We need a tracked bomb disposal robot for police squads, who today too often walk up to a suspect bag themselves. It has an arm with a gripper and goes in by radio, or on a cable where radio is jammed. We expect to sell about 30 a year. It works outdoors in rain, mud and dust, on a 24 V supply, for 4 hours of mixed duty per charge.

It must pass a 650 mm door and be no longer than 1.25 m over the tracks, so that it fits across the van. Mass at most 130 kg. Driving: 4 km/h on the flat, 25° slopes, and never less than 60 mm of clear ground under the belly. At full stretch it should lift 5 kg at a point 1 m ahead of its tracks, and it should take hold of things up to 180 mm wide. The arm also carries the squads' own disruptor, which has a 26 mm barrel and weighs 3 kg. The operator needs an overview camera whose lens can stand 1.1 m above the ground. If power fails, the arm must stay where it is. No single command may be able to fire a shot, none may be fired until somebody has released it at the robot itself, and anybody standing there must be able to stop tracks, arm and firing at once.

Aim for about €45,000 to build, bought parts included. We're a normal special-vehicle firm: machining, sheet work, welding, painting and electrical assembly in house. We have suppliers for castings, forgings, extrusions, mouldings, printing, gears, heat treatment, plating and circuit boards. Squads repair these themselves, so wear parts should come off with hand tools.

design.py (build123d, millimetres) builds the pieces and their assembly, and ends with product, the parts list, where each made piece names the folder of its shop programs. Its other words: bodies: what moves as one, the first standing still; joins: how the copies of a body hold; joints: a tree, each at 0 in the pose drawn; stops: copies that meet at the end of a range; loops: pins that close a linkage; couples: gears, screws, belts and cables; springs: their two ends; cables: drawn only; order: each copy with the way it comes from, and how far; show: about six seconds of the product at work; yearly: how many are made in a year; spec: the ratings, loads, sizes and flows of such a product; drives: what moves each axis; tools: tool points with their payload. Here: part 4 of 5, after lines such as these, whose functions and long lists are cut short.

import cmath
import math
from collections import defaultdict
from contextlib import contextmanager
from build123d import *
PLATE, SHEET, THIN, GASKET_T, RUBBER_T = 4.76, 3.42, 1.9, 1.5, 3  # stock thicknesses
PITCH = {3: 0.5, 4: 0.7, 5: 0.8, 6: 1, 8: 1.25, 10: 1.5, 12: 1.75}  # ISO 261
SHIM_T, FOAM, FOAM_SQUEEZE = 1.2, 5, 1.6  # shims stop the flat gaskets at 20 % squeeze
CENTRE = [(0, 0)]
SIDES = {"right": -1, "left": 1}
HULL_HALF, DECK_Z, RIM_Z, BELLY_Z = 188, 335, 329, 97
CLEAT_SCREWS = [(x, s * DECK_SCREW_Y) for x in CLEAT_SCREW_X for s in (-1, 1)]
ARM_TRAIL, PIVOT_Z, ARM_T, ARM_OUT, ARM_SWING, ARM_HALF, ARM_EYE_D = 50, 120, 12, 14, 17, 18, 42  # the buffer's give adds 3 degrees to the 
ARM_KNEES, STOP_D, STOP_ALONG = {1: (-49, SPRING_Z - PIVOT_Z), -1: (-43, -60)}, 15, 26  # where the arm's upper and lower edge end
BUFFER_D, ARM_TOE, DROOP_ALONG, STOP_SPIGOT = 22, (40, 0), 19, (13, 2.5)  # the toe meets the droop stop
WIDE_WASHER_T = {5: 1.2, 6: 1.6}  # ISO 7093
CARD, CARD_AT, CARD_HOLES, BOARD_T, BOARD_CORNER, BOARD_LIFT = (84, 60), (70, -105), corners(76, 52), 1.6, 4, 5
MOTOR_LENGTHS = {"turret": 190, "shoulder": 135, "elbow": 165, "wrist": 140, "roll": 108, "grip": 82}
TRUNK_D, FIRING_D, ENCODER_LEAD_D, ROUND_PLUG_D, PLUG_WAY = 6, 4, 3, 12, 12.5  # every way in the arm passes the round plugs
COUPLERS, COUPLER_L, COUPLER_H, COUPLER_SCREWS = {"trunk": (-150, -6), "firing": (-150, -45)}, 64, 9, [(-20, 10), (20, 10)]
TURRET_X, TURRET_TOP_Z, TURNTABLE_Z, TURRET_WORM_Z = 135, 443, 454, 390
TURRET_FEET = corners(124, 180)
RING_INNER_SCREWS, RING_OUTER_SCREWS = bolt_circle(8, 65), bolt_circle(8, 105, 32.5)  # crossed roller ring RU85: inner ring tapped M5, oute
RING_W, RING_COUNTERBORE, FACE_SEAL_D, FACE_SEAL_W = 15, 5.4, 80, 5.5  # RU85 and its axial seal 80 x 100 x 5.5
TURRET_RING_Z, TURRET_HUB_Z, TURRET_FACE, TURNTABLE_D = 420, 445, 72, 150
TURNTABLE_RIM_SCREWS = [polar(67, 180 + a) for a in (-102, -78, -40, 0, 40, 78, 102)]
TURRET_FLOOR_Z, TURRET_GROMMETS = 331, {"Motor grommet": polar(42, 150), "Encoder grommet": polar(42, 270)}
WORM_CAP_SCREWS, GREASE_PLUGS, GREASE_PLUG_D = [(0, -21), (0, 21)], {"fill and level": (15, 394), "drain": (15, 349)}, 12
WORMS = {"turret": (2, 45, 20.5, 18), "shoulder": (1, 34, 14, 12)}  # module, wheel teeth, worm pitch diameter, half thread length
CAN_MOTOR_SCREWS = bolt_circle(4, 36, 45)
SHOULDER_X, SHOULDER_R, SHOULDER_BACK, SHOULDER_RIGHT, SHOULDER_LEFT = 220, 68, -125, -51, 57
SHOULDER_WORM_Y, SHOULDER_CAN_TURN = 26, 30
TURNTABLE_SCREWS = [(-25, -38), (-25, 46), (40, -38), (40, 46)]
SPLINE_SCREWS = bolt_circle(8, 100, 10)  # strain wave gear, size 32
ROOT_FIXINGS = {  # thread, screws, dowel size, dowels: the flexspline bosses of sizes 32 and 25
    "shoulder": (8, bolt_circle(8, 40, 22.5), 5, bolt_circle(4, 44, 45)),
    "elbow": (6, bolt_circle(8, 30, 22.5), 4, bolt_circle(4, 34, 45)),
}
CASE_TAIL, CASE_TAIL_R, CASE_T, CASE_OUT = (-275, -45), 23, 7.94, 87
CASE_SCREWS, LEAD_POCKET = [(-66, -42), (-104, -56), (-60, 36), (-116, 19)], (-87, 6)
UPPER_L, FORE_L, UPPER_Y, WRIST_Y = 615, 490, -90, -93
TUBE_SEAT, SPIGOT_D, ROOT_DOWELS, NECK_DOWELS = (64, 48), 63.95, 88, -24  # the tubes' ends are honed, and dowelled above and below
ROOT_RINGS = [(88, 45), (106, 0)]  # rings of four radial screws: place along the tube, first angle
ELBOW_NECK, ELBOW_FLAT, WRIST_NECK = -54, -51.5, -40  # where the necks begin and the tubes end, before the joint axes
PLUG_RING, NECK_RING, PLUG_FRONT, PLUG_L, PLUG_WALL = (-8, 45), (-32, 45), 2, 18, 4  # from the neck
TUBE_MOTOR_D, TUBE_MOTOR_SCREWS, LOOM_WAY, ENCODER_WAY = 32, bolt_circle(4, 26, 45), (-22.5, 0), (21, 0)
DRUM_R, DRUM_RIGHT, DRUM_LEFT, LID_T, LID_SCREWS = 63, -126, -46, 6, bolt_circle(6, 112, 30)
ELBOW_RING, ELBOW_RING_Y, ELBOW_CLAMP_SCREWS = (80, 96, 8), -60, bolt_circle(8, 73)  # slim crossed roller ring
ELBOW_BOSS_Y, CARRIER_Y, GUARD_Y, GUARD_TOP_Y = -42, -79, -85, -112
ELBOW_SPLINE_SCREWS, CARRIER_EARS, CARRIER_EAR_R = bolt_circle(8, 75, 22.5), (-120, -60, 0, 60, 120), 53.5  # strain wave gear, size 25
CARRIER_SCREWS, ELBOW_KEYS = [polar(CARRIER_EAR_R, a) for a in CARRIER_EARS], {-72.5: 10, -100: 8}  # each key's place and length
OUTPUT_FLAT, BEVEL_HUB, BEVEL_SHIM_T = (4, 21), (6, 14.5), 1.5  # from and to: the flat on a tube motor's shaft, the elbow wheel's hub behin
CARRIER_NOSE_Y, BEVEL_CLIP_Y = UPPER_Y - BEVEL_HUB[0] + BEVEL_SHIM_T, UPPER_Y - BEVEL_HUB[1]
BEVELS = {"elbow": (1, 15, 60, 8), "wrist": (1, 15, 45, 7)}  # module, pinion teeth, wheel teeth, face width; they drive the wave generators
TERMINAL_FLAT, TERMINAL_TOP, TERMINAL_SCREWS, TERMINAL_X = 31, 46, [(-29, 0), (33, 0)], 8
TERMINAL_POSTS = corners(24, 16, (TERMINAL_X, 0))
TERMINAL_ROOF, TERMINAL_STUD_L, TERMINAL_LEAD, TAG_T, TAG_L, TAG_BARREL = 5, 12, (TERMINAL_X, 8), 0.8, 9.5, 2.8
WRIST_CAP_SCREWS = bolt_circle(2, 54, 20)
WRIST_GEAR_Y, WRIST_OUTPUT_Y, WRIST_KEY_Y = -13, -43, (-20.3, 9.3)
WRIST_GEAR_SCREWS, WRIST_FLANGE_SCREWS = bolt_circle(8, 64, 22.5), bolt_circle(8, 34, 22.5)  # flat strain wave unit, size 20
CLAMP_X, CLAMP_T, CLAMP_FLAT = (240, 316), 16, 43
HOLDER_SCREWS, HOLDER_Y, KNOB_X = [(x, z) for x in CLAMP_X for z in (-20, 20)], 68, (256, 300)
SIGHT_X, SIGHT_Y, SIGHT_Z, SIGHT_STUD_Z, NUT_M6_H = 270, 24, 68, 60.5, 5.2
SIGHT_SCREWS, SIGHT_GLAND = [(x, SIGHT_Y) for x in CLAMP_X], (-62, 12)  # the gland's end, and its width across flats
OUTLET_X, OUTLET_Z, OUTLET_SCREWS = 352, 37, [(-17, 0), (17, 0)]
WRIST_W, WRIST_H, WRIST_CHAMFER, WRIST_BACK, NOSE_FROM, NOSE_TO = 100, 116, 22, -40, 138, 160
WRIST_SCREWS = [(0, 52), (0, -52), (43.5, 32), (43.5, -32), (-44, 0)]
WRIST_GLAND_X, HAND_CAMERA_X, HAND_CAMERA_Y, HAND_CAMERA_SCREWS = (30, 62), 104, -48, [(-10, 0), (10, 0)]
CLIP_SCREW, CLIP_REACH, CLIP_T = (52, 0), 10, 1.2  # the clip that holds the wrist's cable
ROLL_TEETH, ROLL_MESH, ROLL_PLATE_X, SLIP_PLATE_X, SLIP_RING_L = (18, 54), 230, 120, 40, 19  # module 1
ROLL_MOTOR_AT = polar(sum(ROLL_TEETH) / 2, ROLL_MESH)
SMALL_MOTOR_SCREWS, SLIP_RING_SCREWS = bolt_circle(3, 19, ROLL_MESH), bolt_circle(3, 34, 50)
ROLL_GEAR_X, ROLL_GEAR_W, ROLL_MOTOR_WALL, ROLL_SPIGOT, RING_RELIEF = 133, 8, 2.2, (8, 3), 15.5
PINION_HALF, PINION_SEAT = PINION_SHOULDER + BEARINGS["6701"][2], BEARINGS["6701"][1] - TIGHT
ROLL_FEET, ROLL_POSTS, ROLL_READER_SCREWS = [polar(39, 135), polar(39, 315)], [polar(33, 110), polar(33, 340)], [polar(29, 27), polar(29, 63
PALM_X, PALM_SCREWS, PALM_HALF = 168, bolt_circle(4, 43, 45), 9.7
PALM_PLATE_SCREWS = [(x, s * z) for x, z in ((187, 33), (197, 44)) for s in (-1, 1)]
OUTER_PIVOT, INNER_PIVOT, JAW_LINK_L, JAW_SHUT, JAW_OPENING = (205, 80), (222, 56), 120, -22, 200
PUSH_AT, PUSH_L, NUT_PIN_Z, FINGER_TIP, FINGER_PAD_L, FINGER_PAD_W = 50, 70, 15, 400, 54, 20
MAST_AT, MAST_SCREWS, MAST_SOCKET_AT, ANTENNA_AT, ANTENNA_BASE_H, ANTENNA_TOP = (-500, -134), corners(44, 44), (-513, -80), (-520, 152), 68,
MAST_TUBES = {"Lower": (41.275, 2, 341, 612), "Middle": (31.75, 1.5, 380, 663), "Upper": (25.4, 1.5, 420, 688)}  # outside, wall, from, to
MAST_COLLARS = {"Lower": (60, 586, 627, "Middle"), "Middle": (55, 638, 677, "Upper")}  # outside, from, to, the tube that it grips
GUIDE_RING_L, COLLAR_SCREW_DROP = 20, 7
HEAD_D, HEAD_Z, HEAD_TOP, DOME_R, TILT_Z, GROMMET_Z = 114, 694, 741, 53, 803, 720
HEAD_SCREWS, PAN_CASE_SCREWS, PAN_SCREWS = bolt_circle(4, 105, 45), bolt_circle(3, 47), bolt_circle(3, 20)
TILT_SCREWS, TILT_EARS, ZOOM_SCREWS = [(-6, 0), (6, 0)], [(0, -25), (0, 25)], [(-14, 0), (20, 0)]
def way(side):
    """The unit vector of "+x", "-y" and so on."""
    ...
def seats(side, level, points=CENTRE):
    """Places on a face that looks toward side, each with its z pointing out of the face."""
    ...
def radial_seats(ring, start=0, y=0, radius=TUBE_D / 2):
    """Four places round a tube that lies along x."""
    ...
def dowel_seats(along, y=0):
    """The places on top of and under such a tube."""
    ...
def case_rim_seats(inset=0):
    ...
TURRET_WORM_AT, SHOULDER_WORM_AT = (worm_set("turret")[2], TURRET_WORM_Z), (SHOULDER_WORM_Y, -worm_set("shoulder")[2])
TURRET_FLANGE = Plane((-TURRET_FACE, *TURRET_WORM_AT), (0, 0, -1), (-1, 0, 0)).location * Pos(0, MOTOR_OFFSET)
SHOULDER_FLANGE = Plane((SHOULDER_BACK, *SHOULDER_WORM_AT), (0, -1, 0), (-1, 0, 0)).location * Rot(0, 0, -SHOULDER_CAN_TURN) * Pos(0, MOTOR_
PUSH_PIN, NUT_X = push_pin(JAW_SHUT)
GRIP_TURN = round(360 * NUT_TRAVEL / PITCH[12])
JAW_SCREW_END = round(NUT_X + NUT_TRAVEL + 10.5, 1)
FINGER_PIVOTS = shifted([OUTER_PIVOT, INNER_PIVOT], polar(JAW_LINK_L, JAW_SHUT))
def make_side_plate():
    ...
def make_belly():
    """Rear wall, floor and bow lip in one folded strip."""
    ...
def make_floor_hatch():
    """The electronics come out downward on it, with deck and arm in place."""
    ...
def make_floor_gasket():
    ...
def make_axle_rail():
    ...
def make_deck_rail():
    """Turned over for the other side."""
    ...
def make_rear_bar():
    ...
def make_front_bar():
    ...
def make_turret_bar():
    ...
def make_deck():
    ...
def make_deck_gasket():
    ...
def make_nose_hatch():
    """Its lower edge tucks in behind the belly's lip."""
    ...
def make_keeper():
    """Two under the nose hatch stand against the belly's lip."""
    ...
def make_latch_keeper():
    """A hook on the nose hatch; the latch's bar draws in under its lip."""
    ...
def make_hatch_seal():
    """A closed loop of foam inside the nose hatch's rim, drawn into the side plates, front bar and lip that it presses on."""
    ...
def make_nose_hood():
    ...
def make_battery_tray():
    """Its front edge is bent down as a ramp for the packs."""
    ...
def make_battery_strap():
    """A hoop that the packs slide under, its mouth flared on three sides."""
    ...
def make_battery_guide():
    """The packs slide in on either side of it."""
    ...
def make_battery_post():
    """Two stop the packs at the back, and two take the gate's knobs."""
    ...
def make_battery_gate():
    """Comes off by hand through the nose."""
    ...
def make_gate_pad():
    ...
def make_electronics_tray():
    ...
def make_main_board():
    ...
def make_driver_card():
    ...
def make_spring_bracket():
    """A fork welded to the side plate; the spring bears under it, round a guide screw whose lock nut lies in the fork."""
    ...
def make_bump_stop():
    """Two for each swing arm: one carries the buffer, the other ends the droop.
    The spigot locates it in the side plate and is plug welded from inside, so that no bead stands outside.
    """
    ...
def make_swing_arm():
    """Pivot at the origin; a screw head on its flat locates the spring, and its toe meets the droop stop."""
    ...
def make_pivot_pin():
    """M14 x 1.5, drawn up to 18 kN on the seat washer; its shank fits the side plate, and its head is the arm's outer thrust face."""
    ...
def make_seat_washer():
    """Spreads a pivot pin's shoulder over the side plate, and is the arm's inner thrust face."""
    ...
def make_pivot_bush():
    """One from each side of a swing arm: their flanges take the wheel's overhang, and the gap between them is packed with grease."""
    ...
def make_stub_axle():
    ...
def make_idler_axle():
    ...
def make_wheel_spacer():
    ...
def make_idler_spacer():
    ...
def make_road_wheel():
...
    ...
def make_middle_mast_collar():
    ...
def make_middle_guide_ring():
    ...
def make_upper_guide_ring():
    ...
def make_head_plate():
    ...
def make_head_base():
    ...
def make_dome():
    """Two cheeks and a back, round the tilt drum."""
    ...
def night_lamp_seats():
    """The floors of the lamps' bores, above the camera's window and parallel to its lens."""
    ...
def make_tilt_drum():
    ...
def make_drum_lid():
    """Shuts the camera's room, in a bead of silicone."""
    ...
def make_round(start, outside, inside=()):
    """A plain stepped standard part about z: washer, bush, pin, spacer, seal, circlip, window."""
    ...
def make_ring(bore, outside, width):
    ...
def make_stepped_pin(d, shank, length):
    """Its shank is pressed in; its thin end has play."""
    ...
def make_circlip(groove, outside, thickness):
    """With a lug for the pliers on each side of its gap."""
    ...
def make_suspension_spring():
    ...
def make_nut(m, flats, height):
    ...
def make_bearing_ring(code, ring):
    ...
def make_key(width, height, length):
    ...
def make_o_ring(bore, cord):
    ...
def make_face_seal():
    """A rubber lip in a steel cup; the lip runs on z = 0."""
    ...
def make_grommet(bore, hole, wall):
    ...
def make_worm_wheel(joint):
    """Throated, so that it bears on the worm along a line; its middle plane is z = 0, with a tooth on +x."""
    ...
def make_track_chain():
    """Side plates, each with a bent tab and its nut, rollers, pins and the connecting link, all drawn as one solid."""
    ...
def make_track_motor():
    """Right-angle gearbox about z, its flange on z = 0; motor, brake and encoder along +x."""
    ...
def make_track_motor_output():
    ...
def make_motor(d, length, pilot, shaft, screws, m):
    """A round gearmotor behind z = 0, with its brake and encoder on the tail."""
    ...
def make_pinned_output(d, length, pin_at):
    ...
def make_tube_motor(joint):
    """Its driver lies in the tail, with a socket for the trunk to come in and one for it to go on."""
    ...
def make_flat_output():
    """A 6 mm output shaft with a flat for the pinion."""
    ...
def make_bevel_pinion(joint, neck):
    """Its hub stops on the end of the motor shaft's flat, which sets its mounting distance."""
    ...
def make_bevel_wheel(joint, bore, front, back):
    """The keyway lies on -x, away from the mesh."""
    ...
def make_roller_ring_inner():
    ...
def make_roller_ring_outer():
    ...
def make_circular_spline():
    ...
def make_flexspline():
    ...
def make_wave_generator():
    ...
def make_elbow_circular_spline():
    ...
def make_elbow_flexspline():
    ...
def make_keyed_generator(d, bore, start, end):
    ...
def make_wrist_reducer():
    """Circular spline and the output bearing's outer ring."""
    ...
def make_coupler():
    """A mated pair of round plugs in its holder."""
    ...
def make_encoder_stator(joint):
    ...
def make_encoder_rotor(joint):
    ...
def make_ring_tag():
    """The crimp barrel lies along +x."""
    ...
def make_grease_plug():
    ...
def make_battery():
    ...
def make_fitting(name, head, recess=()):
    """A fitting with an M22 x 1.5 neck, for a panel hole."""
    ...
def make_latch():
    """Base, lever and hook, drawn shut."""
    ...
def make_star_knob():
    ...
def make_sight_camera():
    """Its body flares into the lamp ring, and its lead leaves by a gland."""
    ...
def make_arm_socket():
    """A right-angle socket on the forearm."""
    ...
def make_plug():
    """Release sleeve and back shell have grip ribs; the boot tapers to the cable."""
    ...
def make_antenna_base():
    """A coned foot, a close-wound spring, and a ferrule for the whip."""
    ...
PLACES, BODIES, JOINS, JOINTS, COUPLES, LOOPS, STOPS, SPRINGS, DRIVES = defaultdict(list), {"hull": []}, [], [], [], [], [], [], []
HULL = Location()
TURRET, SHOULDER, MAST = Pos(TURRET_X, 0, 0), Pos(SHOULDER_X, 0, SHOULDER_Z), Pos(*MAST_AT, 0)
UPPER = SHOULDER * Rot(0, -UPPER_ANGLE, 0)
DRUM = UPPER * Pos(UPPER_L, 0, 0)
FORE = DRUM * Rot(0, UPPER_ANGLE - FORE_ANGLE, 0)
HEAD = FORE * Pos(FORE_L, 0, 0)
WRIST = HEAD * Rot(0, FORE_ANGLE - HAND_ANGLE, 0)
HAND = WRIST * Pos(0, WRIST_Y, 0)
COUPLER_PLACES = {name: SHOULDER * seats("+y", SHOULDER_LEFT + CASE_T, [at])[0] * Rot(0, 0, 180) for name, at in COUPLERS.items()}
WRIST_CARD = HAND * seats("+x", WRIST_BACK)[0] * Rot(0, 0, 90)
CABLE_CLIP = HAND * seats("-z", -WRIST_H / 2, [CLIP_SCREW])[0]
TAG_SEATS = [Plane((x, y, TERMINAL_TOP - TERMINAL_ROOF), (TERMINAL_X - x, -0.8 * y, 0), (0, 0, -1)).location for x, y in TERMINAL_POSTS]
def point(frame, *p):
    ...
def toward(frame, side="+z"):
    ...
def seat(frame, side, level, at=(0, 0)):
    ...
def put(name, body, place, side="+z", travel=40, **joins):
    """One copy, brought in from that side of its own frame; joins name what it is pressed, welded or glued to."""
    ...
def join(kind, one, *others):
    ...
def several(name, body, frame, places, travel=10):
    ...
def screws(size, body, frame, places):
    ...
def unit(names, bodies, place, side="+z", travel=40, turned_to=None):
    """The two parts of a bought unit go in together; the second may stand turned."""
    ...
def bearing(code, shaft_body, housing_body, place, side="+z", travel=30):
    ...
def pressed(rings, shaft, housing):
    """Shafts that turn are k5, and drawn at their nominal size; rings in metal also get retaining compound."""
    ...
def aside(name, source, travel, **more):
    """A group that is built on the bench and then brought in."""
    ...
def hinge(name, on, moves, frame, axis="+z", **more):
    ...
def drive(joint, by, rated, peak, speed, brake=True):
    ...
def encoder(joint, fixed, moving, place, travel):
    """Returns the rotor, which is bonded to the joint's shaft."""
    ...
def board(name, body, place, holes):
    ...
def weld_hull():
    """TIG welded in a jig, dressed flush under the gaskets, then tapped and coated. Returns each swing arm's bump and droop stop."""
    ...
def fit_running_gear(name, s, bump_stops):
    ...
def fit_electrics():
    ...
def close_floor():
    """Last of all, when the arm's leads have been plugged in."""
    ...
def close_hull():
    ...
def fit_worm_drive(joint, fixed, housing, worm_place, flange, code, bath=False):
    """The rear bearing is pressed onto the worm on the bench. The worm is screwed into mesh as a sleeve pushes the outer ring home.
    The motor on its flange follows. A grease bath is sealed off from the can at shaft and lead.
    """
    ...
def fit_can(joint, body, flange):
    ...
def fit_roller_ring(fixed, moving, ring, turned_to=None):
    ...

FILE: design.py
def fit_dowels(joint, body, frame, hub, spline_face, root_face, length):
    """Pressed into both faces of a hub, each given by its side and where its pins begin. The pilot centres the flexspline, so its pins are stepped."""
    _, _, pin, spots = ROOT_FIXINGS[joint]
    for kind, face in (("Stepped pin", spline_face), ("Pin", root_face)):
        join("press", hub, *several(f"{kind} {pin}x{length}", body, frame, seats(*face, spots)))


def build_turret():
    housing, ring = put("Turret housing", "hull", TURRET), TURRET * Pos(0, 0, TURRET_RING_Z)
    fit_roller_ring("hull", "turret", ring)
    with aside("turret shaft", [0, 0, 1], 110):
        shaft = put("Turret shaft", "turret", TURRET)
        put("Face seal", "turret", ring * Pos(0, 0, RING_W), "-z", 110, press=shaft)
        for turn in (0, 180):
            put("Key 6x6x20", "turret", seat(TURRET * Rot(0, 0, turn), "+y", 15.5, (0, TURRET_WORM_Z)) * Rot(0, 0, 90), press=shaft)
    put("Turret hub", "turret", TURRET)
    screws("Countersunk M5x20", "turret", TURRET, seats("+z", TURRET_HUB_Z, RING_INNER_SCREWS))
    join("glue", encoder("Turret", "hull", "turret", seat(ring, "-z", -10), 90), shaft)
    wheel = put("Turret wheel", "turret", TURRET * Pos(0, 0, TURRET_WORM_Z) * Rot(0, 0, 90), "-z", 75)
    put("Circlip 38", "turret", TURRET * Pos(0, 0, 377.2), "-z", 50, snap=shaft)
    worm_place = TURRET * Plane((0, *TURRET_WORM_AT), (0, -1, 0), (-1, 0, 0)).location
    worm, motor = fit_worm_drive("turret", "hull", housing, worm_place, TURRET * TURRET_FLANGE, "7001", bath=True)
    front = seat(TURRET, "+x", TURRET_FACE, TURRET_WORM_AT)
    pressed(bearing("7001", "turret worm", "hull", front * Pos(0, 0, -6)), worm, housing)
    put("Worm cap", "hull", front)
    screws("Cap M4x16", "hull", front, seats("+z", 8, WORM_CAP_SCREWS))
    with aside("turret floor", [0, 0, -1], 20):
        floor = put("Turret floor", "hull", TURRET, glue=housing)
        put("Turret seal", "hull", TURRET * Pos(0, 0, DECK_Z), press=floor)
        for name, at in TURRET_GROMMETS.items():
            put(name, "hull", seat(TURRET, "-z", TURRET_FLOOR_Z, at), press=floor)
    several("Grease plug", "hull", TURRET, seats("+x", TURRET_FACE, GREASE_PLUGS.values()), 15)
    put("Foot O-ring", "hull", TURRET * Pos(0, 0, DECK_Z + 0.95), "-z")
    hinge("turret", "hull", "turret", ring, range=[-150, 150])
    COUPLES.append({"follows": "turret worm", "drive": "turret", "ratio": -WORMS["turret"][1], "between": [worm, wheel]})
    drive("turret", motor, 70, 120, 15)  # 320 and 420 MPa on the wheel's flanks


def build_shoulder(housing):
    ring = seat(SHOULDER, "-y", -32)
    fit_roller_ring("turret", "upper arm", ring, seat(UPPER, "-y", -32))
    with aside("shoulder hub", [0, -1, 0], 120):
        hub = put("Shoulder hub", "upper arm", UPPER)
        tube = put("Cable tube", "upper arm", UPPER, "+y", press=hub)
        put("Face seal", "upper arm", ring * Pos(0, 0, RING_W), "-z", 110, press=hub)
        fit_dowels("shoulder", "upper arm", UPPER, hub, ("+y", -41.5), ("-y", -64), 16)
    screws("Cap M5x16", "upper arm", UPPER, seats("-y", -50, RING_INNER_SCREWS))
    put("Upper arm root", "upper arm", UPPER * Pos(0, UPPER_Y, 0), "-y")
    flexspline = put("Flexspline", "upper arm", UPPER, "+y", 100)
    screws("Cap M8x60", "upper arm", UPPER, seats("+y", -25, ROOT_FIXINGS["shoulder"][1]))  # 20 kN each: 480 N m by friction, before the dowels bear
    put("Circular spline", "turret", SHOULDER, "+y", 80)
    with aside("worm stage", [0, 1, 0], 70):
        carrier = put("Worm carrier", "turret", SHOULDER)
        nose = bearing("698", "shoulder worm", "turret", seat(SHOULDER, "-x", 24, SHOULDER_WORM_AT), travel=90)
        rings = [bearing("6804", "wave generator", "turret", seat(SHOULDER, "-y", y), travel=40) for y in (47, 40)]
        with aside("input shaft", [0, -1, 0], 45):
            shaft = put("Input shaft", "wave generator", SHOULDER)
            for y in (6, SHOULDER_WORM_Y):
                put("Key 3x3x10", "wave generator", seat(SHOULDER, "-z", -8.5, (0, y)) * Rot(0, 0, 90), press=shaft)
            wheel = put("Shoulder wheel", "wave generator", SHOULDER * Plane((0, SHOULDER_WORM_Y, 0), (0, 0, -1), (0, 1, 0)).location, press=shaft)
            generator = put("Wave generator", "wave generator", SHOULDER, "-y", glue=shaft)
        for pair in rings:
            pressed(pair, shaft, carrier)
    screws("Cap M5x40", "turret", SHOULDER, seats("+y", 21, SPLINE_SCREWS))
    join("glue", encoder("Shoulder", "turret", "upper arm", seat(SHOULDER, "+y", 49), 20), tube)
    worm_place = SHOULDER * Plane((0, *SHOULDER_WORM_AT), (0, 0, 1), (-1, 0, 0)).location
    worm, motor = fit_worm_drive("shoulder", "turret", housing, worm_place, SHOULDER * SHOULDER_FLANGE, "6001")
    join("press", nose[1], carrier)
    join("glue", nose[0], worm)  # a slip fit, with medium-strength retaining compound
    fit_can("shoulder", "turret", SHOULDER * SHOULDER_FLANGE)
    put("Case plate", "turret", SHOULDER, "+y")
    screws("Cap M5x16", "turret", SHOULDER, seats("+y", SHOULDER_LEFT + CASE_T, CASE_SCREWS))
    for name, place in COUPLER_PLACES.items():
        put(f"{name.title()} coupler", "turret", place)
        screws("Cap M3x8", "turret", place, seats("+z", 2, COUPLER_SCREWS))
    hinge("shoulder", "turret", "upper arm", ring, range=[-85, 115])
    hinge("wave generator", "turret", "wave generator", SHOULDER, "-y")
    COUPLES.append({"follows": "wave generator", "drive": "shoulder", "ratio": -100, "between": [generator, flexspline], "unit": True})
    COUPLES.append({"follows": "shoulder worm", "drive": "wave generator", "ratio": WORMS["shoulder"][1], "between": [worm, wheel]})
    drive("shoulder", motor, 220, 330, 10)  # 0.19 N m through 3400:1, at 35 % efficiency; 225 MPa on the worm wheel, which runs in the reducer's grease


def fit_tube_motor(joint, fixed, frame, neck):
    """A gearmotor on its plug, with the bevel pinion; frame lies where the tube's axis meets the joint's."""
    title, body = joint.title(), f"{joint} pinion"
    with aside(f"{joint} motor", toward(frame, "-x"), 85):
        put("Motor plug", fixed, frame * Pos(neck, 0, 0))
        motor = unit([f"{title} motor", f"{title} motor output"], [fixed, body], seat(frame, "+x", neck + PLUG_FRONT - PLUG_WALL), "-z", 50)
        screws("Countersunk M3x10", fixed, frame, seats("+x", neck + PLUG_FRONT, TUBE_MOTOR_SCREWS))
        pinion = put(f"{title} pinion", body, seat(frame, "-x", 0), "-z", glue=motor[1])  # the flat drives and seats it; retaining compound keeps it on
    hinge(body, fixed, body, frame * Pos(neck, 0, 0), "+x")
    return motor, pinion


def fasten_tube(body, tube, root, end):
    join("press", tube, *several("Pin 6x10", body, root, [p * Pos(0, 0, -10.2) for p in dowel_seats(ROOT_DOWELS) + dowel_seats(end + NECK_DOWELS)], 12))
    screws("Button M5x10", body, root, [p for ring in ROOT_RINGS for p in radial_seats(ring)] + radial_seats(NECK_RING, end))
    screws("Button M5x16", body, root, radial_seats(PLUG_RING, end))

def build_elbow():
    root, apex, fast = UPPER * Pos(0, UPPER_Y, 0), DRUM * Pos(0, UPPER_Y, 0), "elbow input"
    tube = put("Upper arm tube", "upper arm", root, "+x", 60)
    with aside("elbow", toward(UPPER, "+x"), 200):
        put("Elbow housing", "upper arm", DRUM)
        unit(["Elbow ring outer", "Elbow ring inner"], ["upper arm", "forearm"], seat(DRUM, "+y", ELBOW_RING_Y), "-z", 80)
        with aside("elbow hub", [0, 1, 0], 80):
            hub = put("Elbow hub", "forearm", FORE)
            sleeve = put("Elbow cable tube", "forearm", FORE, "-y", press=hub)
            put("Elbow O-ring", "forearm", seat(FORE, "-y", -48.65), travel=75)
            fit_dowels("elbow", "forearm", FORE, hub, ("-y", ELBOW_BOSS_Y + 7.5), ("+y", -24), 12)
        clamp = seat(FORE, "-y", ELBOW_RING_Y)
        put("Ring clamp", "forearm", clamp, travel=70)
        screws("Button M3x8", "forearm", clamp, seats("+z", THIN, ELBOW_CLAMP_SCREWS))
        put("Forearm root", "forearm", FORE, "+y")
        flexspline = put("Elbow flexspline", "forearm", FORE, "-y", 90)
        screws("Cap M6x40", "forearm", FORE, seats("-y", ELBOW_BOSS_Y - 5, ROOT_FIXINGS["elbow"][1]))
        with aside("elbow carrier", [0, -1, 0], 70):
            carrier = put("Elbow carrier", "upper arm", DRUM)
            rings = [bearing("6804", fast, "upper arm", seat(DRUM, "-y", y)) for y in (-80.5, -87.5)]
            inner_key, outer_key = (seat(DRUM, "+x", 8.5, (y, 0)) for y in ELBOW_KEYS)
            with aside(fast, [0, 1, 0], 50):
                shaft = put("Elbow input shaft", fast, DRUM)
                put("Key 3x3x10", fast, inner_key, press=shaft)
            put("Shim 20", fast, seat(DRUM, "-y", CARRIER_NOSE_Y), travel=20)  # picked at a dry fit with the pinion, for 0.15 to 0.3 of backlash
            put("Key 3x3x8", fast, outer_key, press=shaft)
            generator = put("Elbow wave generator", fast, DRUM, "+y", glue=shaft)
            wheel = put("Elbow bevel wheel", fast, seat(apex, "-y", 0) * Rot(0, 0, 180), glue=shaft)
            put("Circlip 20", fast, seat(DRUM, "-y", BEVEL_CLIP_Y - 0.05), travel=15, snap=shaft)
            put("Elbow circular spline", "upper arm", DRUM, "+y")
            put("Loom guard", "upper arm", DRUM, "-y")
            screws("Cap M4x16", "upper arm", DRUM, seats("-y", GUARD_Y - 2, ELBOW_SPLINE_SCREWS))
        screws("Cap M5x16", "upper arm", DRUM, seats("-y", GUARD_Y, CARRIER_SCREWS))
        join("glue", encoder("Elbow", "upper arm", "forearm", seat(DRUM, "-y", GUARD_TOP_Y), 20), sleeve)
        motor, pinion = fit_tube_motor("elbow", "upper arm", apex, ELBOW_NECK)
    for pair in rings:
        pressed(pair, shaft, carrier)
    fasten_tube("upper arm", tube, root, UPPER_L + ELBOW_NECK)
    hinge("elbow", "upper arm", "forearm", seat(DRUM, "-y", ELBOW_RING_Y + ELBOW_RING[2] / 2), range=[-80, 190])
    hinge(fast, "upper arm", fast, apex, "-y")
    COUPLES.append({"follows": fast, "drive": "elbow", "ratio": -100, "between": [generator, flexspline], "unit": True})
    COUPLES.append({"follows": "elbow pinion", "drive": fast, "ratio": BEVELS["elbow"][2] / BEVELS["elbow"][1], "between": [pinion, wheel]})
    drive("elbow", motor, 110, 170, 10)  # 0.072 N m through 4800:1, at 53 % efficiency; the driver's limit sets the peak, 95 N on the bevel teeth


def close_arm():
    """When the harness has been plugged together."""
    put("Elbow lid", "upper arm", DRUM, "-y")
    screws("Countersunk M4x12", "upper arm", DRUM, seats("-y", DRUM_RIGHT - LID_T, LID_SCREWS))
    put("Case cover", "turret", SHOULDER, "+y")
    screws("Cap M3x8", "turret", SHOULDER, case_rim_seats())


def build_forearm():
    with aside("terminals", toward(FORE), 30):  # the tags are crimped on the firing cable, which is drawn 100 mm out of the root for this
        put("Terminal block", "forearm", FORE)
        several("Binding post", "forearm", FORE, seats("+z", TERMINAL_TOP, TERMINAL_POSTS), 15)
        several("Ring tag", "forearm", FORE, TAG_SEATS, 15)
        several("Nut M4", "forearm", FORE, [place * Pos(0, 0, TAG_T) for place in TAG_SEATS], 15)
    screws("Cap M4x16", "forearm", FORE, seats("+z", TERMINAL_TOP - 6, TERMINAL_SCREWS))
    tube = put("Forearm tube", "forearm", FORE, "+x", 60)
    for x in CLAMP_X:
        put("Tool clamp", "forearm", FORE * Pos(x, 0, 0), "+x", 230, clamp=tube)
        screws("Cap M5x25", "forearm", FORE, seats("+y", 13, [(x, -50)]))
    put("Tool rail", "forearm", FORE, "+y")
    put("Disruptor holder", "forearm", FORE, "+y")
    screws("Cap M5x35", "forearm", FORE, seats("+y", HOLDER_Y + 3, HOLDER_SCREWS))
    several("Star knob", "forearm", FORE, seats("+z", 27, [(x, HOLDER_Y) for x in KNOB_X]), 20)
    with aside("sight", toward(FORE), 30):
        put("Sight post", "forearm", FORE)
        screws("Cap M6x20", "forearm", FORE, seats("-z", SIGHT_STUD_Z, [(SIGHT_X, SIGHT_Y)]))
        put("Nut M6", "forearm", FORE * Pos(SIGHT_X, SIGHT_Y, SIGHT_Z))
    screws("Cap M5x12", "forearm", FORE, seats("+z", CLAMP_FLAT + 5, SIGHT_SCREWS))
    put("Sight camera", "forearm", FORE * Pos(SIGHT_X, SIGHT_Y, SIGHT_Z + NUT_M6_H))
    outlet = FORE * Pos(OUTLET_X, 0, OUTLET_Z)
    put("Socket saddle", "forearm", FORE * Pos(OUTLET_X, 0, 0))
    socket = put("Arm socket", "forearm", outlet)
    screws("Cap M3x8", "forearm", outlet, seats("+z", 3, OUTLET_SCREWS))
    with aside("wrist head", toward(FORE, "+x"), 190):
        build_wrist()
    fasten_tube("forearm", tube, FORE, FORE_L + WRIST_NECK)
    put("Plug", "forearm", seat(outlet, "+x", 12, (0, 20)), press=socket)  # it latches, and lets go when its sleeve is pulled
    with aside("hand", [0, -1, 0], 20):
        case = put("Wrist case", "wrist", HAND)
        build_hand()
    several("Cap screw M5x16", "wrist", WRIST, seats("-y", WRIST_OUTPUT_Y - 7, WRIST_FLANGE_SCREWS), WRIST_W + 12)
    put("Access cap", "wrist", seat(HAND, "+y", -WRIST_W / 2), "-z", press=case)
    with aside("wrist end", toward(HAND, "-x"), 30):
        put("Wrist end plate", "wrist", HAND)
        board("Driver card", "wrist", WRIST_CARD, CARD_HOLES)
    screws("Countersunk M4x12", "wrist", HAND, seats("-x", WRIST_BACK - PLATE, WRIST_SCREWS))
    put("Cable clip", "wrist", CABLE_CLIP, travel=15)
    screws("Button M4x10", "wrist", CABLE_CLIP, seats("+z", 2 * CLIP_T))


def build_wrist():
    head, fast = put("Wrist head", "forearm", HEAD), "wrist input"
    with aside(fast, [0, -1, 0], 40):
        shaft = put("Wrist shaft", fast, HEAD)
        with aside("wrist bearing", [0, -1, 0], 25):
            plate = put("Wrist bearing plate", "forearm", HEAD, glue=head)
            pressed(bearing("6901", fast, "forearm", seat(HEAD, "+y", WRIST_GEAR_Y)), shaft, plate)
        join("press", shaft, *several("Key 3x3x10", fast, HEAD, seats("+x", 4.2, [(y, 0) for y in WRIST_KEY_Y]), 30))
        generator = put("Wrist wave generator", fast, HEAD, "-y", glue=shaft)
        wheel = put("Wrist bevel wheel", fast, seat(HEAD, "+y", 0) * Rot(0, 0, 180), glue=shaft)
        pressed(bearing("698", fast, "forearm", seat(HEAD, "+y", 15)), shaft, head)
    motor, pinion = fit_tube_motor("wrist", "forearm", HEAD * Rot(180, 0, 0), WRIST_NECK)
    _, output = unit(["Wrist reducer", "Wrist reducer output"], ["forearm", "wrist"], HEAD, "-y", turned_to=WRIST)
    screws("Cap M3x35", "forearm", HEAD, seats("-y", WRIST_OUTPUT_Y + 4, WRIST_GEAR_SCREWS))
    with aside("encoder rod", [0, -1, 0], 85):
        rod = put("Encoder rod", "wrist", WRIST)
        put("Wrist pilot", "wrist", WRIST, "-y", glue=[rod, output])
    join("glue", encoder("Wrist", "forearm", "wrist", seat(HEAD, "+y", 28) * Rot(0, 0, 90), 20), rod)
    put("Wrist cap", "forearm", HEAD, "+y")
    screws("Cap M3x8", "forearm", HEAD, seats("+y", 31, WRIST_CAP_SCREWS))
    hinge("wrist pitch", "forearm", "wrist", seat(HEAD, "-y", WRIST_OUTPUT_Y + 8), range=[-265, 5])
    hinge(fast, "forearm", fast, HEAD, "-y")
    COUPLES.append({"follows": fast, "drive": "wrist pitch", "ratio": -100, "between": [generator, output], "unit": True})
    COUPLES.append({"follows": "wrist pinion", "drive": fast, "ratio": -BEVELS["wrist"][2] / BEVELS["wrist"][1], "between": [pinion, wheel]})
    drive("wrist pitch", motor, 34, 57, 15)  # 0.072 N m through 1590:1, at 52 % efficiency; the driver's limit sets the peak, 45 N on the bevel teeth


def pinion_bearing(side, housing):
    """Presses one of the roll pinion's bearings in from that side, and returns its inner ring."""
    inner, outer = bearing("6701", "roll pinion", "wrist", seat(HAND, side, ROLL_GEAR_X - PINION_HALF * way(side).X, ROLL_MOTOR_AT))
    join("press", outer, housing)
    return inner


def build_hand():
    with aside("roll unit", toward(HAND, "+x"), 120):
        nose = put("Wrist nose", "wrist", HAND)
        far = pinion_bearing("-x", nose)
        rings = [bearing("6807", "gripper", "wrist", seat(HAND, "+x", NOSE_TO - 7))]
        with aside("spindle", toward(HAND, "+x"), 110):  # pressed in against a tube behind the front bearing's inner ring
            spindle = put("Roll spindle", "gripper", HAND)
            grip_motor = unit(["Grip motor", "Grip motor output"], ["gripper", "jaw screw"], seat(HAND, "+x", 140), "-z", 100)
            screws("Cap M3x10", "gripper", HAND, seats("+x", 146, SMALL_MOTOR_SCREWS))
        rings.append(bearing("6807", "gripper", "wrist", seat(HAND, "-x", NOSE_FROM + 7), travel=110))  # pressed on both rings, with the spindle's flange on the anvil
        mesh = HAND * Rot(270, 0, 0)  # the keyway lies six teeth from the mesh
        put("Shim 35", "gripper", seat(HAND, "-x", NOSE_FROM), travel=80)
        put("Key 4x4x8", "gripper", seat(mesh, "+y", 15.3, (ROLL_GEAR_X, 0)), travel=8, press=spindle)
        gear = put("Roll gear", "gripper", seat(mesh, "+x", ROLL_GEAR_X), "-z", 80)
        put("Circlip 35", "gripper", seat(HAND, "-x", 128.95), travel=70, snap=spindle)
        with aside("roll motor", toward(HAND, "-x"), 80):
            plate = put("Roll motor plate", "wrist", HAND)
            face = seat(HAND, "+x", ROLL_PLATE_X, ROLL_MOTOR_AT)
            in_mesh = face * Rot(0, 0, ROLL_MESH + 180 / ROLL_TEETH[0])
            motor = unit(["Roll motor", "Roll motor output"], ["wrist", "roll pinion"], face, "-z", 30, in_mesh)
            screws("Button M3x8", "wrist", face, seats("+z", ROLL_MOTOR_WALL, SMALL_MOTOR_SCREWS))
            near = pinion_bearing("+x", plate)
            pinion = put("Roll pinion", "roll pinion", in_mesh * Pos(0, 0, ROLL_GEAR_X - ROLL_PLATE_X), travel=25, glue=[near, far])  # slip fits, with retaining compound
        screws("Cap M4x30", "wrist", HAND, seats("-x", ROLL_PLATE_X, ROLL_FEET))
        _, magnet = unit(["Roll encoder stator", "Roll encoder rotor"], ["wrist", "gripper"], HAND, "-x", 115, seat(HAND, "-x", ROLL_PLATE_X - 0.5))
        screws("Cap M3x8", "wrist", HAND, seats("-x", ROLL_PLATE_X - 4, ROLL_READER_SCREWS))
        several("Standoff", "wrist", HAND, seats("-x", ROLL_PLATE_X, ROLL_POSTS))
        _, rotor = unit(["Slip ring stator", "Slip ring rotor"], ["wrist", "gripper"], HAND * Pos(SLIP_PLATE_X, 0, 0), "-x")
        put("Slip ring plate", "wrist", HAND, "-x")
        screws("Cap M4x8", "wrist", HAND, seats("-x", SLIP_PLATE_X - THIN, ROLL_POSTS))
        screws("Cap M3x6", "wrist", HAND, seats("-x", SLIP_PLATE_X - THIN, SLIP_RING_SCREWS))
    screws("Cap M4x16", "wrist", HAND, seats("+x", NOSE_TO - 14, WRIST_SCREWS))
    several("Gland", "wrist", HAND, seats("+z", WRIST_H / 2, [(x, 0) for x in WRIST_GLAND_X]))
    foot = HAND * Pos(HAND_CAMERA_X, 0, WRIST_H / 2)
    put("Hand camera", "wrist", foot)
    screws("Cap M3x8", "wrist", foot, seats("+z", 3, HAND_CAMERA_SCREWS))
    for pair in rings:
        pressed(pair, spindle, nose)
    join("glue", spindle, rotor, magnet)
    hinge("wrist roll", "wrist", "gripper", HAND * Pos(NOSE_FROM, 0, 0), "+x")
    hinge("roll pinion", "wrist", "roll pinion", face)
    COUPLES.append({"follows": "roll pinion", "drive": "wrist roll", "ratio": -ROLL_TEETH[1] / ROLL_TEETH[0], "between": [pinion, gear]})
    drive("wrist roll", motor, 10, 15, 60)
    build_gripper(grip_motor)


def bushed(name, body, place, bush, length, holes, source):
    """A link whose bronze bushes are pressed in on the bench."""
    with aside(body, source, 60):
        link = put(name, body, place)
        join("press", link, *several(bush, body, place, seats("+y", -length / 2, holes), 25))
    return link


def build_gripper(motor):
    with aside("palm", toward(HAND, "+x"), 30):
        palm = put("Palm", "gripper", HAND)
        with aside("jaw screw", toward(HAND, "-x"), 100):
            screw = put("Jaw screw", "jaw screw", HAND)
            thrust = bearing("6001", "jaw screw", "gripper", seat(HAND, "+x", PALM_X), travel=90)
            put("E-clip", "jaw screw", seat(HAND, "+x", PALM_X + 8.05), "-x", 20, snap=screw)
    screws("Cap M4x12", "gripper", HAND, seats("+x", PALM_X + 5.5, PALM_SCREWS))
    pressed(thrust, screw, palm)
    nut = put("Jaw nut", "jaw nut", HAND * Pos(NUT_X, 0, 0), "+x", 70)
    put("Wide washer M5", "jaw screw", seat(HAND, "+x", JAW_SCREW_END), travel=10)
    screws("Cap M5x12", "jaw screw", HAND, seats("+x", JAW_SCREW_END + WIDE_WASHER_T[5]))
    push_angle = math.degrees(math.asin((PUSH_PIN[1] - NUT_PIN_Z) / PUSH_L))
    hinge("grip", "gripper", "jaw screw", HAND * Pos(PALM_X, 0, 0), "-x", range=[0, GRIP_TURN])
    JOINTS.append({"name": "jaw nut", "type": "slide", "on": "gripper", "moves": "jaw nut", "at": point(HAND, NUT_X, 0, 0), "axis": toward(HAND, "+x")})
    COUPLES.append({"follows": "jaw nut", "drive": "grip", "ratio": PITCH[12] / 360, "between": [nut, screw]})
    pivots = []
    for name, frame in (("lower", HAND), ("upper", HAND * Rot(180, 0, 0))):
        def at(p):
            return frame * Pos(p[0], 0, p[1])

        push, inner, outer, finger = (f"{name} {part}" for part in ("push link", "inner link", "outer link", "finger"))
        bushed("Push link", push, at((NUT_X, NUT_PIN_Z)) * Rot(0, -push_angle, 0), "Short bush", 9, [(0, 0), (PUSH_L, 0)], toward(frame, "+x"))
        inner_link = bushed("Inner link", inner, at(INNER_PIVOT) * Rot(0, -JAW_SHUT, 0), "Long bush", 18, CENTRE, toward(frame))
        outer_link = bushed("Outer link", outer, at(OUTER_PIVOT) * Rot(0, -JAW_SHUT, 0), "Long bush", 18, CENTRE, toward(frame))
        with aside(finger, toward(frame, "+x"), 60):
            blade = put("Finger", finger, frame)
            join("press", blade, *several("Short bush", finger, frame, seats("+y", -4.5, FINGER_PIVOTS), 20))
            put("Finger pad", finger, frame * Pos(0, 0, 0.1), "-z", glue=blade)
        for body, holder, p in (("jaw nut", nut, (NUT_X, NUT_PIN_Z)), (inner, inner_link, PUSH_PIN), (inner, inner_link, FINGER_PIVOTS[1]), (outer, outer_link, FINGER_PIVOTS[0])):
            put("Pin 6x18", body, seat(frame, "+y", -9, p), travel=25, press=holder)
        hinge(push, "jaw nut", push, at((NUT_X, NUT_PIN_Z)), "-y")
        hinge(inner, "gripper", inner, at(INNER_PIVOT), "-y")
        hinge(outer, "gripper", outer, at(OUTER_PIVOT), "-y")
        hinge(finger, inner, finger, at(FINGER_PIVOTS[1]), "-y")
        LOOPS.append({"between": [push, inner], "at": point(at(PUSH_PIN)), "axis": toward(frame, "-y")})
        LOOPS.append({"between": [outer, finger], "at": point(at(FINGER_PIVOTS[0])), "axis": toward(frame, "-y")})
        pivots += [seat(frame, "+y", -14, p) for p in (INNER_PIVOT, OUTER_PIVOT)]
    plates = []
    for side, s in (("+y", 1), ("-y", -1)):
        plates.append(put("Palm plate", "gripper", HAND * Pos(0, s * (PALM_HALF + PLATE / 2), 0), side))
        screws("Button M5x12", "gripper", HAND, seats(side, s * (PALM_HALF + PLATE), PALM_PLATE_SCREWS))
    for place in pivots:
        put("Pin 6x28", "gripper", place, press=plates)
    drive("grip", motor, 0.9, 1.4, 870, brake=False)  # 175 N between the pads at the current limit; the screw then holds it


def build_mast():
    foot = put("Mast foot", "hull", MAST * Pos(0, 0, DECK_Z))
    screws("Cap M6x16", "hull", MAST, seats("+z", DECK_Z + 6, MAST_SCREWS))
    body, tube = "hull", put("Lower mast tube", "hull", MAST, glue=foot)
    for stage, (_, _, top, gripped) in MAST_COLLARS.items():
        moving, (d, _, start, _) = f"{gripped.lower()} mast", MAST_TUBES[gripped]
        with aside(moving, [0, 0, 1], 280):
            inner = put(f"{gripped} mast tube", moving, MAST)
            put(f"{gripped} guide ring", moving, MAST, "-z", glue=inner)
        put(f"{stage} mast collar", body, MAST, travel=100, glue=tube)
        lock, = screws("Set M6x12", body, MAST, seats("+y", d / 2 + 12, [(0, top - COLLAR_SCREW_DROP)]))  # with a nylon tip
        JOINTS.append({"name": moving, "type": "slide", "on": body, "moves": moving, "at": point(MAST, 0, 0, top), "axis": [0, 0, 1],
                       "range": [-11, MAST_TUBES[stage][3] - start - GUIDE_RING_L], "holds_by": [lock, inner]})
        body, tube = moving, inner
    put("Head plate", body, MAST, glue=tube)
    tilt = MAST * Pos(0, 0, TILT_Z)
    with aside("camera head", [0, 0, 1], 30):
        base = put("Head base", body, MAST)
        put("Grommet", body, seat(MAST, "-x", -HEAD_D / 2, (0, GROMMET_Z)), press=base)
        pan_motor = unit(["Pan actuator", "Pan actuator output"], [body, "dome"], MAST * Pos(0, 0, HEAD_TOP - 5), "-z", 60)
        screws("Countersunk M3x10", body, MAST, seats("+z", HEAD_TOP, PAN_CASE_SCREWS))
        put("Pan seal", body, MAST * Pos(0, 0, HEAD_TOP - 4.5), press=base)
        with aside("dome", [0, 0, 1], 20):
            dome = put("Dome", "dome", MAST)
            put("Dome grommet", "dome", MAST * Pos(0, 0, HEAD_TOP + 7), travel=10, press=dome)
        screws("Cap M3x10", "dome", MAST, seats("+z", HEAD_TOP + 7, PAN_SCREWS))
        with aside("tilt drum", [1, 0, 0], 110):
            drum = put("Tilt drum", "tilt drum", tilt)
            put("Camera window", "tilt drum", seat(tilt, "+x", 43), glue=drum)
            join("glue", drum, *several("Night lamp", "tilt drum", tilt, night_lamp_seats(), 30))
            put("Zoom camera", "tilt drum", tilt, "-x", 90)
            screws("Cap M3x10", "tilt drum", tilt, seats("-y", -20, ZOOM_SCREWS))
            put("Drum lid", "tilt drum", tilt, "-x", glue=drum)
            tilt_motor = unit(["Tilt actuator", "Tilt actuator output"], ["tilt drum", "dome"], seat(tilt, "+y", 16.5))
            several("Tapping screw", "tilt drum", tilt, seats("+y", 18.5, TILT_EARS), 20)
        screws("Cap M3x10", "dome", tilt, seats("+y", 34, TILT_SCREWS))
        put("Pin 6x28", "dome", seat(tilt, "-y", -21), glue=dome)
    screws("Cap M4x12", body, MAST, seats("-z", HEAD_Z - 6, HEAD_SCREWS))
    hinge("camera pan", body, "dome", MAST * Pos(0, 0, HEAD_TOP), range=[-178, 178])
    hinge("camera tilt", "dome", "tilt drum", tilt, "-y", range=[-30, 80])
    drive("camera pan", pan_motor, 1, 2, 60, brake=False)
    drive("camera tilt", tilt_motor[::-1], 0.4, 0.8, 60, brake=False)


welded_stops = weld_hull()
for side_name, sign in SIDES.items():
    fit_running_gear(side_name, sign, welded_stops)
fit_electrics()
close_hull()
with aside("turret", [0, 0, 1], 60):
    build_turret()
screws("Cap M8x30", "hull", TURRET, seats("+z", DECK_Z + 8, TURRET_FEET))
with aside("shoulder housing", [0, 0, 1], 20):
    shoulder_housing = put("Shoulder housing", "turret", SHOULDER)
    put("Turntable", "turret", TURRET, "-z")
    screws("Countersunk M8x25", "turret", TURRET, seats("-z", TURRET_HUB_Z, TURNTABLE_SCREWS))
screws("Countersunk M6x16", "turret", TURRET, seats("+z", TURNTABLE_Z, TURNTABLE_RIM_SCREWS))
build_shoulder(shoulder_housing)
build_elbow()
build_forearm()
close_arm()
for side_name, sign in SIDES.items():
    with aside(f"{side_name} turret cover", [0, sign, 0], 200):
        put(f"{side_name.title()} turret cover", "hull", HULL)
        put(f"{side_name.title()} cleat", "hull", HULL, (0, sign, 0))
        screws("Cap M3x5", "hull", HULL, cleat_seats(sign, THIN))
screws("Button M5x20", "hull", HULL, seats("+z", DECK_Z + SHEET, CLEAT_SCREWS))
fit_can("turret", "hull", TURRET * TURRET_FLANGE)
build_mast()
close_floor()


def copies(name, piece):
    return [place * piece for place in PLACES[name]]


if __name__ == "__main__":
    assembly = Compound(children=[
        *copies("Belly", make_belly()),  # Belly
        *copies("Battery tray", make_battery_tray()),  # Battery tray
        *copies("Battery guide", make_battery_guide()),  # Battery guide
        *copies("Battery post", make_battery_post()),  # Battery post
        *copies("Side plate", make_side_plate()),  # Side plate
        *copies("Axle rail", make_axle_rail()),  # Axle rail
        *copies("Deck rail", make_deck_rail()),  # Deck rail
        *copies("Idler guide", make_idler_guide()),  # Idler guide
        *copies("Roller boss", make_roller_boss()),  # Roller boss
        *copies("Spring bracket", make_spring_bracket()),  # Spring bracket
        *copies("Bump stop", make_bump_stop()),  # Bump stop
        *copies("Rear bar", make_rear_bar()),  # Rear bar
        *copies("Front bar", make_front_bar()),  # Front bar
        *copies("Turret bar", make_turret_bar()),  # Turret bar
        *copies("Drive cartridge", make_drive_cartridge()),  # Drive cartridge
        *copies("Sprocket shaft", make_sprocket_shaft()),  # Sprocket shaft
        *copies("Motor spacer", make_motor_spacer()),  # Motor spacer
        *copies("Sprocket hub", make_sprocket_hub()),  # Sprocket hub
        *copies("Sprocket ring", make_sprocket_ring()),  # Sprocket ring
        *copies("Shaft washer", make_shaft_washer()),  # Shaft washer
        *copies("Swing arm", make_swing_arm()),  # Swing arm
        *copies("Suspension spring", make_suspension_spring()),  # Suspension spring
        *copies("Pivot pin", make_pivot_pin()),  # Pivot pin
        *copies("Seat washer", make_seat_washer()),  # Seat washer
        *copies("Pivot bush", make_pivot_bush()),  # Pivot bush
        *copies("Stub axle", make_stub_axle()),  # Stub axle
        *copies("Road wheel", make_road_wheel()),  # Road wheel
        *copies("Wheel spacer", make_wheel_spacer()),  # Wheel spacer
        *copies("Upper roller", make_upper_roller()),  # Upper roller
        *copies("Idler slide", make_idler_slide()),  # Idler slide
        *copies("Idler axle", make_idler_axle()),  # Idler axle
        *copies("Idler", make_idler()),  # Idler
        *copies("Idler spacer", make_idler_spacer()),  # Idler spacer
        *copies("Track shoe", make_track_shoe()),  # Track shoe
        *copies("Track pad", make_track_pad()),  # Track pad
        *copies("Battery strap", make_battery_strap()),  # Battery strap
        *copies("Battery gate", make_battery_gate()),  # Battery gate
        *copies("Gate pad", make_gate_pad()),  # Gate pad
        *copies("Deck gasket", make_deck_gasket()),  # Deck gasket
        *copies("Deck", make_deck()),  # Deck
        *copies("Nose hatch", make_nose_hatch()),  # Nose hatch
        *copies("Latch keeper", make_latch_keeper()),  # Latch keeper
        *copies("Keeper", make_keeper()),  # Keeper
        *copies("Nose hood", make_nose_hood()),  # Nose hood
        *copies("Turret housing", make_turret_housing()),  # Turret housing
        *copies("Turret shaft", make_turret_shaft()),  # Turret shaft
        *copies("Turret hub", make_turret_hub()),  # Turret hub
        *copies("Turret worm", make_turret_worm()),  # Turret worm
        *copies("Motor flange", make_motor_flange()),  # Motor flange
        *copies("Worm cap", make_worm_cap()),  # Worm cap
        *copies("Turret floor", make_turret_floor()),  # Turret floor
        *copies("Shoulder housing", make_shoulder_housing()),  # Shoulder housing
        *copies("Turntable", make_turntable()),  # Turntable
        *copies("Shoulder hub", make_shoulder_hub()),  # Shoulder hub
        *copies("Cable tube", make_cable_tube()),  # Cable tube
        *copies("Upper arm root", make_upper_arm_root()),  # Upper arm root
        *copies("Worm carrier", make_worm_carrier()),  # Worm carrier
        *copies("Input shaft", make_input_shaft()),  # Input shaft
        *copies("Shoulder worm", make_shoulder_worm()),  # Shoulder worm
        *copies("Shoulder can", make_shoulder_can()),  # Shoulder can
        *copies("Can cap", make_can_cap()),  # Can cap
        *copies("Case plate", make_case_plate()),  # Case plate
        *copies("Right turret cover", make_right_turret_cover()),  # Right turret cover
        *copies("Right cleat", make_right_cleat()),  # Right cleat
        *copies("Left turret cover", make_left_turret_cover()),  # Left turret cover
        *copies("Left cleat", make_left_cleat()),  # Left cleat
        *copies("Turret can", make_turret_can()),  # Turret can
        *copies("Upper arm tube", make_upper_arm_tube()),  # Upper arm tube
        *copies("Elbow housing", make_elbow_housing()),  # Elbow housing
        *copies("Elbow hub", make_elbow_hub()),  # Elbow hub
        *copies("Elbow cable tube", make_elbow_cable_tube()),  # Elbow cable tube
        *copies("Ring clamp", make_ring_clamp()),  # Ring clamp
        *copies("Forearm root", make_forearm_root()),  # Forearm root
        *copies("Elbow carrier", make_elbow_carrier()),  # Elbow carrier
        *copies("Elbow input shaft", make_elbow_input_shaft()),  # Elbow input shaft
        *copies("Loom guard", make_loom_guard()),  # Loom guard
        *copies("Motor plug", make_motor_plug()),  # Motor plug
        *copies("Terminal block", make_terminal_block()),  # Terminal block
        *copies("Forearm tube", make_forearm_tube()),  # Forearm tube

        *copies("Tool clamp", make_tool_clamp()),  # Tool clamp
        *copies("Tool rail", make_tool_rail()),  # Tool rail
        *copies("Disruptor holder", make_disruptor_holder()),  # Disruptor holder
        *copies("Sight post", make_sight_post()),  # Sight post
        *copies("Socket saddle", make_socket_saddle()),  # Socket saddle
        *copies("Wrist head", make_wrist_head()),  # Wrist head
        *copies("Wrist shaft", make_wrist_shaft()),  # Wrist shaft
        *copies("Wrist bearing plate", make_wrist_bearing_plate()),  # Wrist bearing plate
        *copies("Encoder rod", make_encoder_rod()),  # Encoder rod
        *copies("Wrist pilot", make_wrist_pilot()),  # Wrist pilot
        *copies("Wrist cap", make_wrist_cap()),  # Wrist cap
        *copies("Wrist case", make_wrist_case()),  # Wrist case
        *copies("Wrist nose", make_wrist_nose()),  # Wrist nose
        *copies("Roll spindle", make_roll_spindle()),  # Roll spindle
        *copies("Roll gear", make_roll_gear()),  # Roll gear
        *copies("Roll motor plate", make_roll_motor_plate()),  # Roll motor plate
        *copies("Roll pinion", make_roll_pinion()),  # Roll pinion
        *copies("Slip ring plate", make_slip_ring_plate()),  # Slip ring plate
        *copies("Palm", make_palm()),  # Palm
        *copies("Jaw screw", make_jaw_screw()),  # Jaw screw
        *copies("Jaw nut", make_jaw_nut()),  # Jaw nut
        *copies("Push link", make_push_link()),  # Push link
        *copies("Inner link", make_inner_link()),  # Inner link
        *copies("Outer link", make_outer_link()),  # Outer link
        *copies("Finger", make_finger()),  # Finger
        *copies("Finger pad", make_finger_pad()),  # Finger pad
        *copies("Palm plate", make_palm_plate()),  # Palm plate
        *copies("Wrist end plate", make_wrist_end_plate()),  # Wrist end plate
        *copies("Driver card", make_driver_card()),  # Driver card
        *copies("Elbow lid", make_elbow_lid()),  # Elbow lid
        *copies("Case cover", make_case_cover()),  # Case cover
        *copies("Mast foot", make_mast_foot()),  # Mast foot
        *copies("Lower mast tube", make_lower_mast_tube()),  # Lower mast tube
        *copies("Middle mast tube", make_middle_mast_tube()),  # Middle mast tube
        *copies("Middle guide ring", make_middle_guide_ring()),  # Middle guide ring
        *copies("Lower mast collar", make_lower_mast_collar()),  # Lower mast collar
        *copies("Upper mast tube", make_upper_mast_tube()),  # Upper mast tube
        *copies("Upper guide ring", make_upper_guide_ring()),  # Upper guide ring
        *copies("Middle mast collar", make_middle_mast_collar()),  # Middle mast collar
        *copies("Head plate", make_head_plate()),  # Head plate
        *copies("Head base", make_head_base()),  # Head base
        *copies("Dome", make_dome()),  # Dome
        *copies("Tilt drum", make_tilt_drum()),  # Tilt drum
        *copies("Drum lid", make_drum_lid()),  # Drum lid
        *copies("Floor hatch", make_floor_hatch()),  # Floor hatch
        *copies("Floor gasket", make_floor_gasket()),  # Floor gasket
        *copies("Electronics tray", make_electronics_tray()),  # Electronics tray
        *copies("Main board", make_main_board()),  # Main board
        *copies("Clinch nut M5", make_round(-0.9, [(6.4, 0), (8.7, 2)], [(5, 2)])),  # Clinch nut M5
        *copies("Clinch nut M4", make_round(-0.9, [(5.4, 0), (7.9, 2)], [(4, 2)])),  # Clinch nut M4
        *copies("Bearing 6205 inner ring", make_bearing_ring("6205", "inner")),  # Bearing 6205 inner ring
        *copies("Bearing 6205 outer ring", make_bearing_ring("6205", "outer")),  # Bearing 6205 outer ring
        *copies("Sprocket seal", make_ring(30, 52.2, 7)),  # Sprocket seal
        *copies("Circlip 25", make_circlip(23.9, 30, 1.2)),  # Circlip 25
        *copies("Key 8x7x28", make_key(8, 7, 28)),  # Key 8x7x28
        *copies("Track motor", make_track_motor()),  # Track motor
        *copies("Track motor output", make_track_motor_output()),  # Track motor output
        *copies("Buffer", make_ring(STOP_D - 0.3, BUFFER_D, ARM_OUT)),  # Buffer
        *copies("Nut M5", make_nut(5, 8, 4.7)),  # Nut M5
        *copies("Bearing 6001 inner ring", make_bearing_ring("6001", "inner")),  # Bearing 6001 inner ring
        *copies("Bearing 6001 outer ring", make_bearing_ring("6001", "outer")),  # Bearing 6001 outer ring
        *copies("Wide washer M5", make_ring(5.3, 15, 1.2)),  # Wide washer M5
        *copies("Wide washer M6", make_ring(6.4, 18, 1.6)),  # Wide washer M6
        *copies("Nut M6", make_nut(6, 10, NUT_M6_H)),  # Nut M6
        *copies("Bearing 6902 inner ring", make_bearing_ring("6902", "inner")),  # Bearing 6902 inner ring
        *copies("Bearing 6902 outer ring", make_bearing_ring("6902", "outer")),  # Bearing 6902 outer ring
        *copies("Track chain", make_track_chain()),  # Track chain
        *copies("Stop button", make_fitting("Stop button", [(28, 10), (34, 20)])),  # Stop button
        *copies("Panel nut", make_nut(22, 27, 4)),  # Panel nut
        *copies("Key switch", make_fitting("Key switch", [(28, 6), (18, 12)])),  # Key switch
        *copies("Panel socket", make_fitting("Panel socket", [(28, 4), (24, 18)], [(0, 10), (14, 18)])),  # Panel socket
        *copies("Drive camera", make_fitting("Drive camera", [(40, 18)], [(0, 15), (26, 18)])),  # Drive camera
        *copies("Lamp", make_fitting("Lamp", [(34, 14)], [(0, 12), (28, 14)])),  # Lamp
        *copies("Arming switch", make_fitting("Arming switch", [(28, 6), (18, 12)])),  # Arming switch
        *copies("Battery", make_battery()),  # Battery
        *copies("Star knob", make_star_knob()),  # Star knob
        *copies("Gasket shim", make_ring(6, 12, SHIM_T)),  # Gasket shim
        *copies("Clinch nut M6", make_round(-0.9, [(8.75, 0), (11, 4)], [(6, 4)])),  # Clinch nut M6
        *copies("Antenna base", make_antenna_base()),  # Antenna base
        *copies("Antenna nut", make_nut(16, 19, 4)),  # Antenna nut
        *copies("Antenna", make_round(-10, [(8, 0), (13, ANTENNA_TOP - DECK_Z - ANTENNA_BASE_H - 10), (16, ANTENNA_TOP - DECK_Z - ANTENNA_BASE_H)])),  # Antenna
        *copies("Plug", make_plug()),  # Plug
        *copies("Hatch seal", make_hatch_seal()),  # Hatch seal
        *copies("Speaker", make_fitting("Speaker", [(50, 20)], [(0, 18), (42, 20)])),  # Speaker
        *copies("Latch", make_latch()),  # Latch
        *copies("Roller ring outer", make_roller_ring_outer()),  # Roller ring outer
        *copies("Roller ring inner", make_roller_ring_inner()),  # Roller ring inner
        *copies("Face seal", make_face_seal()),  # Face seal
        *copies("Key 6x6x20", make_key(6, 6, 20)),  # Key 6x6x20
        *copies("Turret encoder stator", make_encoder_stator("Turret")),  # Turret encoder stator
        *copies("Turret encoder rotor", make_encoder_rotor("Turret")),  # Turret encoder rotor
        *copies("Turret wheel", make_worm_wheel("turret")),  # Turret wheel
        *copies("Circlip 38", make_circlip(36, 44.4, 1.75)),  # Circlip 38
        *copies("Bearing 7001 inner ring", make_bearing_ring("7001", "inner")),  # Bearing 7001 inner ring
        *copies("Bearing 7001 outer ring", make_bearing_ring("7001", "outer")),  # Bearing 7001 outer ring
        *copies("Can O-ring", make_o_ring(65, 2)),  # Can O-ring
        *copies("Turret motor", make_motor(42, MOTOR_LENGTHS["turret"], 19, 8, CAN_MOTOR_SCREWS, 3)),  # Turret motor
        *copies("Turret motor output", make_pinned_output(8, 20, 9)),  # Turret motor output
        *copies("Turret seal", make_ring(32, 42.2, 7)),  # Turret seal
        *copies("Worm seal", make_ring(12, 19.2, 3)),  # Worm seal
        *copies("Flange grommet", make_grommet(6, PLUG_WAY, 10)),  # Flange grommet
        *copies("Grease plug", make_grease_plug()),  # Grease plug
        *copies("Motor grommet", make_grommet(6, 14, 3)),  # Motor grommet
        *copies("Encoder grommet", make_grommet(ENCODER_LEAD_D, 14, 3)),  # Encoder grommet
        *copies("Foot O-ring", make_o_ring(126, 2.5)),  # Foot O-ring
        *copies("Pin 5x16", make_round(0, [(5, 16)])),  # Pin 5x16
        *copies("Stepped pin 5x16", make_stepped_pin(5, 10, 16)),  # Stepped pin 5x16
        *copies("Flexspline", make_flexspline()),  # Flexspline
        *copies("Circular spline", make_circular_spline()),  # Circular spline
        *copies("Bearing 698 inner ring", make_bearing_ring("698", "inner")),  # Bearing 698 inner ring
        *copies("Bearing 698 outer ring", make_bearing_ring("698", "outer")),  # Bearing 698 outer ring
        *copies("Bearing 6804 inner ring", make_bearing_ring("6804", "inner")),  # Bearing 6804 inner ring
        *copies("Bearing 6804 outer ring", make_bearing_ring("6804", "outer")),  # Bearing 6804 outer ring
        *copies("Key 3x3x10", make_key(3, 3, 10)),  # Key 3x3x10
        *copies("Shoulder wheel", make_worm_wheel("shoulder")),  # Shoulder wheel
        *copies("Wave generator", make_wave_generator()),  # Wave generator
        *copies("Shoulder encoder stator", make_encoder_stator("Shoulder")),  # Shoulder encoder stator
        *copies("Shoulder encoder rotor", make_encoder_rotor("Shoulder")),  # Shoulder encoder rotor
        *copies("Shoulder motor", make_motor(42, MOTOR_LENGTHS["shoulder"], 19, 8, CAN_MOTOR_SCREWS, 3)),  # Shoulder motor
        *copies("Shoulder motor output", make_pinned_output(8, 20, 9)),  # Shoulder motor output
        *copies("Trunk coupler", make_coupler()),  # Trunk coupler
        *copies("Firing coupler", make_coupler()),  # Firing coupler
        *copies("Elbow ring outer", make_ring(87.6, *ELBOW_RING[1:])),  # Elbow ring outer
        *copies("Elbow ring inner", make_ring(ELBOW_RING[0], 87.5, ELBOW_RING[2])),  # Elbow ring inner
        *copies("Elbow O-ring", make_o_ring(86, 2)),  # Elbow O-ring
        *copies("Pin 4x12", make_round(0, [(4, 12)])),  # Pin 4x12
        *copies("Stepped pin 4x12", make_stepped_pin(4, 7, 12)),  # Stepped pin 4x12
        *copies("Elbow flexspline", make_elbow_flexspline()),  # Elbow flexspline
        *copies("Elbow wave generator", make_keyed_generator(62.4, 20, -78, -67)),  # Elbow wave generator
        *copies("Elbow bevel wheel", make_bevel_wheel("elbow", 20, *BEVEL_HUB)),  # Elbow bevel wheel
        *copies("Shim 20", make_ring(20.1, 23.5, BEVEL_SHIM_T)),  # Shim 20
        *copies("Key 3x3x8", make_key(3, 3, 8)),  # Key 3x3x8
        *copies("Circlip 20", make_circlip(19, 24.2, 1.2)),  # Circlip 20
        *copies("Elbow circular spline", make_elbow_circular_spline()),  # Elbow circular spline
        *copies("Elbow encoder stator", make_encoder_stator("Elbow")),  # Elbow encoder stator
        *copies("Elbow encoder rotor", make_encoder_rotor("Elbow")),  # Elbow encoder rotor
        *copies("Elbow motor", make_tube_motor("elbow")),  # Elbow motor
        *copies("Elbow motor output", make_flat_output()),  # Elbow motor output
        *copies("Elbow pinion", make_bevel_pinion("elbow", ELBOW_NECK)),  # Elbow pinion
        *copies("Pin 6x10", make_round(0, [(6, 10)])),  # Pin 6x10
        *copies("Binding post", make_round(-TERMINAL_STUD_L, [(4, 0), (11, 5), (6, 12), (10, 22)])),  # Binding post
        *copies("Ring tag", make_ring_tag()),  # Ring tag
        *copies("Nut M4", make_nut(4, 7, 3.2)),  # Nut M4
        *copies("Sight camera", make_sight_camera()),  # Sight camera
        *copies("Arm socket", make_arm_socket()),  # Arm socket
        *copies("Bearing 6901 inner ring", make_bearing_ring("6901", "inner")),  # Bearing 6901 inner ring
        *copies("Bearing 6901 outer ring", make_bearing_ring("6901", "outer")),  # Bearing 6901 outer ring
        *copies("Wrist wave generator", make_keyed_generator(50.6, 12, -25, WRIST_GEAR_Y - 3)),  # Wrist wave generator
        *copies("Wrist bevel wheel", make_bevel_wheel("wrist", 12, 4, 14.5)),  # Wrist bevel wheel
        *copies("Wrist motor", make_tube_motor("wrist")),  # Wrist motor
        *copies("Wrist motor output", make_flat_output()),  # Wrist motor output
        *copies("Wrist pinion", make_bevel_pinion("wrist", WRIST_NECK)),  # Wrist pinion
        *copies("Wrist reducer", make_wrist_reducer()),  # Wrist reducer
